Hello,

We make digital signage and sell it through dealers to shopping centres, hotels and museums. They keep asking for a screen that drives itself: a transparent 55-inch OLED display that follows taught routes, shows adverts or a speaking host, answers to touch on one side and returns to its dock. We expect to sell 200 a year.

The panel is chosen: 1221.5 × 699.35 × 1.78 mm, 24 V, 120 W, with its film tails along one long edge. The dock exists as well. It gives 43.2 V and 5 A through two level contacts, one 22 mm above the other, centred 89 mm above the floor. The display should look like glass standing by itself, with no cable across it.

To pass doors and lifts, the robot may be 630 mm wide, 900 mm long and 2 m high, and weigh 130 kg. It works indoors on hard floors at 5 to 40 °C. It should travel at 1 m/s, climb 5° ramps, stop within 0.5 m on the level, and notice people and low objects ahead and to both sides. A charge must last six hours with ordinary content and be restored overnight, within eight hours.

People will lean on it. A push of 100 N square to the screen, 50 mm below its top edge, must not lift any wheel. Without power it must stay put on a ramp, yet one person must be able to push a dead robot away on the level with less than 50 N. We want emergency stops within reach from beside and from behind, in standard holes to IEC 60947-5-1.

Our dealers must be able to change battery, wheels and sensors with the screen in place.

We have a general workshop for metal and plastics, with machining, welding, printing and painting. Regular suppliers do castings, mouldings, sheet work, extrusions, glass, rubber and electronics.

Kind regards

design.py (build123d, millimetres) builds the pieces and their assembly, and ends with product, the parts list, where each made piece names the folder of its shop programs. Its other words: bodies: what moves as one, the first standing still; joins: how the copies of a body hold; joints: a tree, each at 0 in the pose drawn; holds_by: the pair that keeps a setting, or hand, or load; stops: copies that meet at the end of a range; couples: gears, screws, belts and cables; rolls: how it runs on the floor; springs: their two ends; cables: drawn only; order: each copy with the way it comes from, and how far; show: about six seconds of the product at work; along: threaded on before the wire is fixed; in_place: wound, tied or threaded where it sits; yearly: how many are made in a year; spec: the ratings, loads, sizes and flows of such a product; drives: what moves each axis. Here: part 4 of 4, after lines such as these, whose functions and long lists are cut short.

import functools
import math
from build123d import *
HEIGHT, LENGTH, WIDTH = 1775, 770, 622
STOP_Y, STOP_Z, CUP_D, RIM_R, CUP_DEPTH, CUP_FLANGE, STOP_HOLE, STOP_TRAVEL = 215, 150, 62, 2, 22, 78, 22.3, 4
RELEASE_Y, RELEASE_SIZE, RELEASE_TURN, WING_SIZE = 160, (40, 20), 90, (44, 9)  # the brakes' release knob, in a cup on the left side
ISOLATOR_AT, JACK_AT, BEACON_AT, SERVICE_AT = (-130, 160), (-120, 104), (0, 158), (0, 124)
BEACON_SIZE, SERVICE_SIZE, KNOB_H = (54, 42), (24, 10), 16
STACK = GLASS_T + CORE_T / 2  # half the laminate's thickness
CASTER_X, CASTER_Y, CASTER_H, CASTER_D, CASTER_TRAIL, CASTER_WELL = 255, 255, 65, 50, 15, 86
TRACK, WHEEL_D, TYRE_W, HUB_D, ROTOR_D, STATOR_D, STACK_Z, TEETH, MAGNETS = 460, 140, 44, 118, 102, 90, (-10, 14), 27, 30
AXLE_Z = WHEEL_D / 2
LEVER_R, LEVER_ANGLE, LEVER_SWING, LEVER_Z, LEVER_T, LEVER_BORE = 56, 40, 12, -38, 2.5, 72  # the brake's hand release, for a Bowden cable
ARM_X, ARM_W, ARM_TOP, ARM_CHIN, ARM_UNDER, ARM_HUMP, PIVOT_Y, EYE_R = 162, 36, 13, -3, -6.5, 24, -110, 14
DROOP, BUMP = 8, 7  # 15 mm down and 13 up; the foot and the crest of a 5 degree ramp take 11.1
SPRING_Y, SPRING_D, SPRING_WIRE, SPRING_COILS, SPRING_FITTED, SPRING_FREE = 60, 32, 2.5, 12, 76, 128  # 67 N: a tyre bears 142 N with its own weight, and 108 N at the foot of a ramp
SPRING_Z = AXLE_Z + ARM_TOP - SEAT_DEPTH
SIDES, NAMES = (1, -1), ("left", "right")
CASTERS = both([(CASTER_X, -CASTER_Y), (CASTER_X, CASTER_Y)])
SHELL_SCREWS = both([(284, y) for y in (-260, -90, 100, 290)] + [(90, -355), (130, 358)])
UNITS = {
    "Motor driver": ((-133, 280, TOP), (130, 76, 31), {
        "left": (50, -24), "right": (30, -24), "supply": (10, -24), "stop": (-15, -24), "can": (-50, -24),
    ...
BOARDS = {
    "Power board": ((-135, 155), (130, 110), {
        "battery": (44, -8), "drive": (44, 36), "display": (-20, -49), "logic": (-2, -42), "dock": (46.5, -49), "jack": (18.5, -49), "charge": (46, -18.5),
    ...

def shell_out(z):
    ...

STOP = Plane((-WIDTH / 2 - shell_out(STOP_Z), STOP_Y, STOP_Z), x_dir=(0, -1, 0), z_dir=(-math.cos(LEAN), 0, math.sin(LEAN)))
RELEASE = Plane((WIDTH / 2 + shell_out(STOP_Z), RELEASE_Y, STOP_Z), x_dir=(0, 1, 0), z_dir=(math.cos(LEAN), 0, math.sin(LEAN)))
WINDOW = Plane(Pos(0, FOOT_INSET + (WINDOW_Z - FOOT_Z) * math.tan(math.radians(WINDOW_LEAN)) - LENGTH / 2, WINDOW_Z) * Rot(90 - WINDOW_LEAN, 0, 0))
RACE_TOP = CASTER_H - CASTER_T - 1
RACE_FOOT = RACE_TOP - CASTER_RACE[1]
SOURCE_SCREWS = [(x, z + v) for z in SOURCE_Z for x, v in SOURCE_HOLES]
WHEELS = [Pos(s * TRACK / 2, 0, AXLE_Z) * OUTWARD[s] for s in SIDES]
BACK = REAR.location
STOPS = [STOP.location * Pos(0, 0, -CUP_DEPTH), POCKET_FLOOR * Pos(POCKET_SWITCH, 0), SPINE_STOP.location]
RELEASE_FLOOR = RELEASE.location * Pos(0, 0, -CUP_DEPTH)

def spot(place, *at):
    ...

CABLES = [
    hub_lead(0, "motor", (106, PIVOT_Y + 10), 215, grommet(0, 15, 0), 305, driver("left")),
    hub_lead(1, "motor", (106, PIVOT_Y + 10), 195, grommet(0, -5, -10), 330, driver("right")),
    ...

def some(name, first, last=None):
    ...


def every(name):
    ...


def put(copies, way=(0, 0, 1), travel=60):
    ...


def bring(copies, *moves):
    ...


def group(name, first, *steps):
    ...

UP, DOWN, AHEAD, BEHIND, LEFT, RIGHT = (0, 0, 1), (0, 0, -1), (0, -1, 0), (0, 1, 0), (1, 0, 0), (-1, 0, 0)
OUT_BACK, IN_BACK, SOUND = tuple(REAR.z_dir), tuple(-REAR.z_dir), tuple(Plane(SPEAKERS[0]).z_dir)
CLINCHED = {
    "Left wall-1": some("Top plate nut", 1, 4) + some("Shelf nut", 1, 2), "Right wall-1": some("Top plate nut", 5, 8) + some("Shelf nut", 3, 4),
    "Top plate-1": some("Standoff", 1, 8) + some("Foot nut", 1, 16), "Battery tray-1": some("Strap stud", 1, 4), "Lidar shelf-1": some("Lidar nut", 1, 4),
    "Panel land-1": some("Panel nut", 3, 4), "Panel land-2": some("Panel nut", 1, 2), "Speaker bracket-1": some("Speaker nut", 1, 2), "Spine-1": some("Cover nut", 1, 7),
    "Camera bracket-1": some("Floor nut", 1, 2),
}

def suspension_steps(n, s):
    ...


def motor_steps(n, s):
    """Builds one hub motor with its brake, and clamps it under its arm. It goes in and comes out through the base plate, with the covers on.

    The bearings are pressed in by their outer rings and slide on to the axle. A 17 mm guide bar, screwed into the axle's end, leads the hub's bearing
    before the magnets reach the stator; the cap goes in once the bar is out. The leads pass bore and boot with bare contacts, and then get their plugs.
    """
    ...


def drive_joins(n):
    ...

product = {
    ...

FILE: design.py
    "bodies": {
        "frame": ["Base plate-1"],
        **{f"{side} arm": [*(f"{p}-{n}" for p in ("Arm", "Axle cap", "Axle", "Lead grommet", "Axle boot", "Key", "Stator", "Winding", "Encoder board", "Brake", "Brake plate")),
                           *some("Brake screw", 3 * n - 2, 3 * n), *some("Cap screw", 4 * n - 3, 4 * n), *some("Pivot bush", 2 * n - 1, 2 * n), *some("Bearing inner ring", 2 * n - 1, 2 * n)] for n, side in enumerate(NAMES, 1)},
        **{f"{side} wheel": [*(f"{p}-{n}" for p in ("Hub", "End plate", "Tyre", "Magnet ring", "Encoder ring", "Shaft seal", "Hub cap", "Brake disc")), *some("Hub screw", 6 * n - 5, 6 * n),
                             *some("Bearing outer ring", 2 * n - 1, 2 * n)] for n, side in enumerate(NAMES, 1)},
        **{f"caster fork {n}": [f"Caster fork-{n}"] for n in range(1, 5)},
        **{f"caster wheel {n}": [f"Caster wheel-{n}"] for n in range(1, 5)},
        "side stop": ["Stop button-1"], "rear stop": ["Stop button-2"], "spine stop": ["Stop button-3"], "isolator": ["Isolator shaft-1", "Isolator knob-1"],
        "brake release": ["Release shaft-1", "Release knob-1"], **{f"{side} brake lever": [f"Brake lever-{n}"] for n, side in enumerate(NAMES, 1)},
    },
    "joins": [
        # MIG fillets on the chassis and the lidar shelf, TIG on the spine's cap, stud welds under the deck and in the spine
        *[[copy, "Base plate-1", "weld"] for copy in ("Left wall-1", "Right wall-1", "Bulkhead-1", *some("Caster bridge", 1, 4), *some("Clevis", 1, 2))],
        ["Bulkhead-1", "Left wall-1", "weld"], ["Bulkhead-1", "Right wall-1", "weld"], ["Slot wall-1", "Lidar shelf-1", "weld"], ["Spine cap-1", "Spine-1", "weld"],
        *[[f"Deck stud-{n}", deck, "weld"] for n, deck in enumerate(["Left deck-1"] * 2 + ["Right deck-1"] * 2, 1)],
        *[[copy, "Spine-1", "weld"] for copy in some("Source stud", 1, len(SOURCE_SCREWS))],
        *[[f"Dowel-{n}", plate, "press"] for n, plate in enumerate(["Base plate-1"] * 4 + ["Top plate-1"] * 2, 1)],
        *[[f"Deck magnet-{n}", deck, "magnet"] for n, deck in enumerate(["Left deck-1"] * 2 + ["Right deck-1"] * 2, 1)],
        *[[f"Deck magnet-{n}", f"Deck post-{n}", "glue"] for n in range(1, 5)],
        *drive_joins(1), *drive_joins(2),
        *[[f"Battery mat-{n}", on_what, "glue"] for n, on_what in enumerate(["Battery tray-1"] * 2 + some("Battery strap", 1, 2), 1)],
        ["Speaker gasket-1", "Speaker-1", "glue"],
        # Self-clinching nuts, studs and standoffs
        *[[copy, sheet, "press"] for sheet, copies in CLINCHED.items() for copy in copies],
        *[[copy, "Top plate-1", "snap"] for copy in some("Grommet", 1, 3)],
        *[[f"Nose insert-{n}", f"Nose boss-{n}", "press"] for n in range(1, 5)],  # knurled, and melted in with a hot tip
        *[[copy, "Nose-1", "glue"] for copy in ("Camera window-1", *some("Nose boss", 1, 4))],
        *[[f"{end} LED strip-{n}", f"{end} diffuser-{n}", "glue"] for end in ("Front", "Rear") for n in (1, 2)],
        *[[copy, "Lower shell-1", "glue"] for copy in (*some("Button cup", 1, 2), *some("Panel land", 1, 2), *some("Front diffuser", 1, 2), *some("Rear diffuser", 1, 2))],
        *[[copy, "Upper band-1", "glue"] for copy in some("Antenna", 1, 2)],
        *[[f"{name} knob-1", f"{name} shaft-1", "press"] for name in ("Isolator", "Release")],  # the square carries the torque, and a small screw keeps the knob on
        ["Switch pocket-1", "Rear panel-1", "glue"], ["Dock sensor-1", "Rear panel-1", "snap"], ["Service socket-1", "Rear panel-1", "snap"],
        # The screen is laminated with optically clear adhesive
        ["Touch film-1", "Cover glass-1", "glue"], ["OLED panel-1", "Touch film-1", "glue"], ["OLED panel-1", "Bond resin-1", "glue"], ["Filler-1", "Bond resin-1", "glue"],
        *[[copy, glass, "glue"] for copy in ("Bond resin-1", "Edge seal-1") for glass in some("Cover glass", 1, 2)],
        *[[copy, "OLED panel-1", "glue"] for copy in some("Source board", 1, 2)],  # the panel's maker bonds the tails on with conductive film
        *[[f"Clamp pad-{n}", glass, "glue"] for n, glass in enumerate(["Cover glass-2"] * 2 + ["Cover glass-1"] * 2, 1)],
        ["Deck seal-1", "Cover glass-2", "glue"], ["Deck seal-2", "Cover glass-1", "glue"],
        ["Spine tape-1", "Cover glass-1", "glue"], ["Spine tape-1", "Spine-1", "glue"], ["Cover tape-1", "Spine cover-1", "glue"],
        *[[copy, "Spine-1", "glue"] for copy in ("Touch controller-1", "Edge stop-1", "Corner stop-1")], ["Setting strip-1", "Top plate-1", "glue"],
    ],
    "joints": [
        # A wheel rises over a sill and drops into a dip of the floor
        *[{"name": f"{side} suspension", "type": "hinge", "on": "frame", "moves": f"{side} arm", "at": [s * ARM_X, PIVOT_Y, AXLE_Z], "axis": [1, 0, 0], "range": [-DROOP, BUMP]}
          for s, side in zip(SIDES, NAMES)],
        *[{"name": f"{side} drive", "type": "hinge", "on": f"{side} arm", "moves": f"{side} wheel", "at": [s * TRACK / 2, 0, AXLE_Z], "axis": [1, 0, 0]} for s, side in zip(SIDES, NAMES)],
        *[{"name": f"swivel {n}", "type": "hinge", "on": "frame", "moves": f"caster fork {n}", "at": [x, y, (RACE_TOP + RACE_FOOT) / 2], "axis": [0, 0, 1]} for n, (x, y) in enumerate(CASTERS, 1)],
        *[{"name": f"caster {n}", "type": "hinge", "on": f"caster fork {n}", "moves": f"caster wheel {n}", "at": [x, y + CASTER_TRAIL, CASTER_D / 2], "axis": [1, 0, 0]} for n, (x, y) in enumerate(CASTERS, 1)],
        *[{"name": name, "type": "slide", "on": "frame", "moves": name, "at": list(place.position), "axis": list(-Plane(place).z_dir), "range": [0, STOP_TRAVEL], "holds_by": [f"Stop switch-{n}", f"Stop button-{n}"]}
          for n, (name, place) in enumerate(zip(("side stop", "rear stop", "spine stop"), STOPS), 1)],
        {"name": "isolator", "type": "hinge", "on": "frame", "moves": "isolator", "at": list(spot(BACK, *ISOLATOR_AT, 0)), "axis": list(OUT_BACK), "range": [0, 90], "holds_by": ["Isolator-1", "Isolator shaft-1"]},
        {"name": "brake release", "type": "hinge", "on": "frame", "moves": "brake release", "at": list(RELEASE_FLOOR.position), "axis": list(-RELEASE.z_dir), "range": [0, RELEASE_TURN],
         "holds_by": ["Release control-1", "Release shaft-1"]},
        *[{"name": f"{side} brake lever", "type": "hinge", "on": f"{side} arm", "moves": f"{side} brake lever", "at": list(spot(wheel, 0, 0, LEVER_Z)), "axis": [-s, 0, 0], "range": [0, LEVER_SWING]}
          for s, side, wheel in zip(SIDES, NAMES, WHEELS)],
    ],
    "couples": [{"follows": f"{side} brake lever", "drive": "brake release", "ratio": LEVER_SWING / RELEASE_TURN, "cable": True} for side in NAMES],
    "stops": [{"joint": f"{side} suspension", "at": at, "between": [f"Arm-{n}", f"Buffer-{2 * n - k}"]} for n, side in enumerate(NAMES, 1) for k, at in ((0, BUMP), (1, -DROOP))],
    "springs": [{"copy": f"Spring-{n}", "from": [f"{side} arm", [s * ARM_X, SPRING_Y, SPRING_Z]], "to": ["frame", [s * ARM_X, SPRING_Y, SPRING_Z + SPRING_FITTED]]} for n, (s, side) in enumerate(zip(SIDES, NAMES), 1)],
    # The driver slows down with 4 N m a wheel at most, which the tyres pass on at a friction of 0.55: 0.43 m from 1 m/s. Without power the brakes hold 6 N m; a 5 degree ramp asks 3.5.
    "drives": [{"joint": f"{side} drive", "by": [f"Stator-{n}", f"Magnet ring-{n}"], "rated": 5, "peak": 15, "speed": 820, "brake": True} for n, side in enumerate(NAMES, 1)],
    "rolls": {"along": [0, -1, 0], "wheels": [*([f"{side} drive", f"Tyre-{n}"] for n, side in enumerate(NAMES, 1)), *([f"caster {n}", f"Caster wheel-{n}"] for n in range(1, 5))]},
    "cables": CABLES,
    "order": [
        {"put": ["Base plate-1"]},
        put(some("Dowel", 1, 4), UP, 20),
        put([*some("Clevis", 1, 2), *some("Caster bridge", 1, 4)]),
        *[group(wall, wall, put(CLINCHED[wall][:4], DOWN, 20), put(CLINCHED[wall][4:], UP, 20)) for wall in ("Left wall-1", "Right wall-1")],
        put("@Left wall-1"), put("@Right wall-1"),
        put("Bulkhead-1", UP, 220),
        put([f"Caster {part}-{n}" for n in range(1, 5) for part in ("plate", "fork", "wheel")], DOWN, 80),
        put(every("Caster screw"), DOWN, 80),
        *suspension_steps(1, 1), *suspension_steps(2, -1),
        put("Speaker-2"), put(every("Floor speaker screw")),
        group("shelf", "Lidar shelf-1", put(CLINCHED["Lidar shelf-1"], UP, 20), put("Slot wall-1", DOWN, 20)),
        put("@shelf", AHEAD, 400), put(every("Shelf screw"), DOWN, 20),
        group("top plate", "Top plate-1", put(CLINCHED["Top plate-1"], DOWN, 20), put(some("Grommet", 1, 3), UP, 20), put(["Setting strip-1", *some("Dowel", 5, 6)], UP, 20),
              put(some("Deck post", 1, 4), UP, 20), put(every("Post screw"), DOWN, 30), put(some("Deck magnet", 1, 4), UP, 20)),
        put("@top plate"), put(every("Top plate screw")),
        *[group(f"{end} light {n}", f"{end} diffuser-{n}", put(f"{end} LED strip-{n}", UP, 20)) for end in ("Front", "Rear") for n in (1, 2)],
        group("side button", "Button cup-1", put(["Stop switch-1", "Stop button-1"], tuple(STOP.z_dir), 70), put("Stop nut-1", tuple(-STOP.z_dir), 50)),
        group("release", "Button cup-2", put(["Release control-1", "Release shaft-1"], tuple(-RELEASE.z_dir), 30), put("Release nut-1", tuple(RELEASE.z_dir), 30),
              put("Release knob-1", tuple(RELEASE.z_dir), 30)),
        *[group(f"land {n}", f"Panel land-{n}", put(CLINCHED[f"Panel land-{n}"], IN_BACK, 20)) for n in (1, 2)],
        group("shell", "Lower shell-1", put("@side button", tuple(-STOP.z_dir), 30), put("@release", tuple(-RELEASE.z_dir), 30), put("@land 1", IN_BACK, 20), put("@land 2", IN_BACK, 20),
              *[put(f"@{end} light {n}", UP, 30) for end in ("Front", "Rear") for n in (1, 2)]),
        put("@shell", UP, 350),
        group("band", "Upper band-1", put("Antenna-1", RIGHT, 20), put("Antenna-2", LEFT, 20)),
        put("@band", UP, 130), put(some("Shell sleeve", 1, len(SHELL_SCREWS))), put(every("Shell screw")),
        # Shell and band are closed rings, and come off only after the screen. All that follows comes out again with them in place.
        *motor_steps(1, 1), *motor_steps(2, -1),
        group("lidar", "Lidar bracket-1", put("Lidar-1", DOWN, 70), put(every("Lidar screw"), UP, 20)),
        bring("@lidar", (0, 0, -66), (0, -150, 0)), put(every("Lidar foot screw"), DOWN, 20),
        group("camera", "Camera bracket-1", put(CLINCHED["Camera bracket-1"], UP, 20), put("Depth camera-1", AHEAD, 30), put(every("Camera screw"), BEHIND, 20)),
        put("@camera", AHEAD, 150), put(every("Floor screw"), DOWN, 20),
        group("nose", "Nose-1", put("Camera window-1", tuple(WINDOW.z_dir), 20), put(some("Nose boss", 1, 4), DOWN, 80), put(some("Nose insert", 1, 4), DOWN, 20)),
        put("@nose", AHEAD, 400), put(every("Nose screw"), DOWN, 20),
        *[group(f"strap {n}", f"Battery strap-{n}", put(f"Battery mat-{n + 2}", DOWN, 160)) for n in (1, 2)],
        group("battery", "Battery tray-1", put(some("Strap stud", 1, 4), DOWN, 20), put(some("Battery mat", 1, 2)), put("Battery-1"), put("@strap 1", UP, 160), put("@strap 2", UP, 160),
              put(some("Strap nut", 1, 4), UP, 20), put("Battery fuse-1"), put(["Fuse screw-1", "Pole screw-1"])),
        put("@battery", BEHIND, 620), put(every("Tray screw"), UP, 30),
        group("contacts", "Contact block-1", put(some("Charging strip", 1, 2), OUT_BACK, 20), put(every("Strip screw"), IN_BACK, 20),
              put(some("Ring lug", 1, 2), IN_BACK, 20), put(some("Lug washer", 1, 2), IN_BACK, 20), put(every("Lug screw"), IN_BACK, 20)),
        group("rear panel", "Rear panel-1", put(["Switch pocket-1", "Ultrasonic sensor-1"], IN_BACK, 20), put(every("Sonar screw"), OUT_BACK, 20), put("@contacts", IN_BACK, 20), put(every("Block screw"), OUT_BACK, 20),
              put(["Dock sensor-1", "Service socket-1", "Charging jack-1", "Power button-1"], OUT_BACK, 70), put("Jack nut-1", IN_BACK, 20),
              put(["Stop switch-2", "Stop button-2"], OUT_BACK, 80), put(["Stop nut-2", "Power button nut-1"], IN_BACK, 50),
              put(["Isolator-1", "Isolator shaft-1"], IN_BACK, 40), put("Isolator bezel-1", OUT_BACK, 20), put("Isolator knob-1", OUT_BACK, 20)),
        put("@rear panel", OUT_BACK, 100), put(every("Panel screw"), OUT_BACK, 20),
        group("front speaker", "Speaker bracket-1", put(CLINCHED["Speaker bracket-1"], BEHIND, 20), put("Speaker-1", SOUND, 20), put(every("Speaker screw"), SOUND, 50), put("Speaker gasket-1", SOUND, 20)),
        put("@front speaker", UP, 130),
        put([f"{name}-1" for name in (*UNITS, *BOARDS, "Drive contactor")] + some("Fan", 1, 2), UP, 130), put(some("Finger guard", 1, 2)),
        put(every("Unit screw") + every("Board screw") + every("Fan screw")),
        group("spine", "Spine-1", put(CLINCHED["Spine-1"], RIGHT, 20), put("Spine cap-1", UP, 20), put(some("Source stud", 1, len(SOURCE_SCREWS)), AHEAD, 80),
              put(["Edge stop-1", "Corner stop-1"], AHEAD, 80), put(["User camera-1", "Spine tape-1"], LEFT, 25), put(every("Eye screw"), RIGHT, 20), put("Touch controller-1", AHEAD, 80),
              put(["Stop switch-3", "Stop button-3"], BEHIND, 80), put("Stop nut-3", AHEAD, 50)),
        # The spine comes on alone, with its tape clear of the glass, until both stops bear on the edge and the finger on the step; then it slides along them on to the glass.
        # Foot angle and bracket follow it within the play of their holes. The spine's nuts are drawn tight with the screen standing on the top plate, and the bracket's screws last.
        group("screen", "Cover glass-1", put("Touch film-1", LEFT, 20), put(["OLED panel-1", "Filler-1"], LEFT, 20), put("Cover glass-2", LEFT, 20),
              {"put": ["Edge seal-1"], "in_place": "poured"}, {"put": ["Bond resin-1"], "in_place": "poured"}, put(some("Source board", 1, 2), BEHIND, 40),
              put(some("Clamp pad", 1, 2), LEFT, 20), put(some("Clamp pad", 3, 4), RIGHT, 20), bring("@spine", (-2.5, 0, 0), (0, 120, 0), (-200, 0, 0)),
              put(every("Source screw"), AHEAD, 20), put("Deck seal-1", LEFT, 20), put("Deck seal-2", RIGHT, 20), put("Spine sleeve-2", DOWN, 80), put("Spine sleeve-1", DOWN, 40),
              put("Foot angle-1", RIGHT, 20), put(every("Spine bolt"), RIGHT, 110), put(every("Glass bolt"), RIGHT, 60),
              put(some("Glass spacer", 1, 5), LEFT, 40), put(some("Glass bush", 1, 5), LEFT, 40), put("Clamp angle-1", LEFT, 80), put(some("Glass nut", 1, 5), LEFT, 30),
              put("Spine bracket-1", LEFT, 30), put(some("Spine nut", 1, 2), LEFT, 30)),
        put("@screen", UP, 130), put(every("Foot screw") + every("Bracket screw")),
        group("spine cover", "Spine cover-1", put("Cover tape-1", RIGHT, 20)),
        bring("@spine cover", (0, 0, 12), (0, -80, 0), (80, 0, 0)), put(every("Cover screw"), LEFT, 20),
        # The deck halves lie flush, so that passers-by can't lift them: a suction lifter takes them off their magnets
        group("left deck", "Left deck-1", put(some("Deck stud", 1, 2), DOWN, 20)), bring("@left deck", (0, 0, 20), (300, 0, 0)),
        group("right deck", "Right deck-1", put(some("Deck stud", 3, 4), DOWN, 20)), bring("@right deck", (0, 0, 20), (-300, 0, 0)),
    ],
    "show": [
        {"light": True, "seconds": 0.5},
        {"move": {"roll": 700}, "seconds": 2},
        {"move": {"left suspension": BUMP, "right suspension": BUMP}, "seconds": 0.5},
        {"move": {"left suspension": 0, "right suspension": 0}, "seconds": 0.5},
        {"move": {f"swivel {n}": 180 for n in range(1, 5)}, "seconds": 1},
        {"move": {"roll": 0}, "seconds": 2},
        {"move": {"side stop": STOP_TRAVEL}, "seconds": 0.5},
        {"move": {"brake release": RELEASE_TURN}, "seconds": 0.5},
    ],
    "spec": {
        "size": [WIDTH, round(LENGTH + KNOB_H + shell_out(ISOLATOR_AT[1])), HEIGHT],  # over the isolator's knob
        "grams": 117100, "volts": 38.4, "watts": 250, "run_hours": 6,  # 250 W under way with the screen all white; 960 Wh last 6 hours at the mean, 150 W
        "loads": [{"on": "Cover glass-1", "newtons": 100, "way": [1, 0, 0], "at": [-STACK, 0, HEIGHT - 50]}],
    },
}
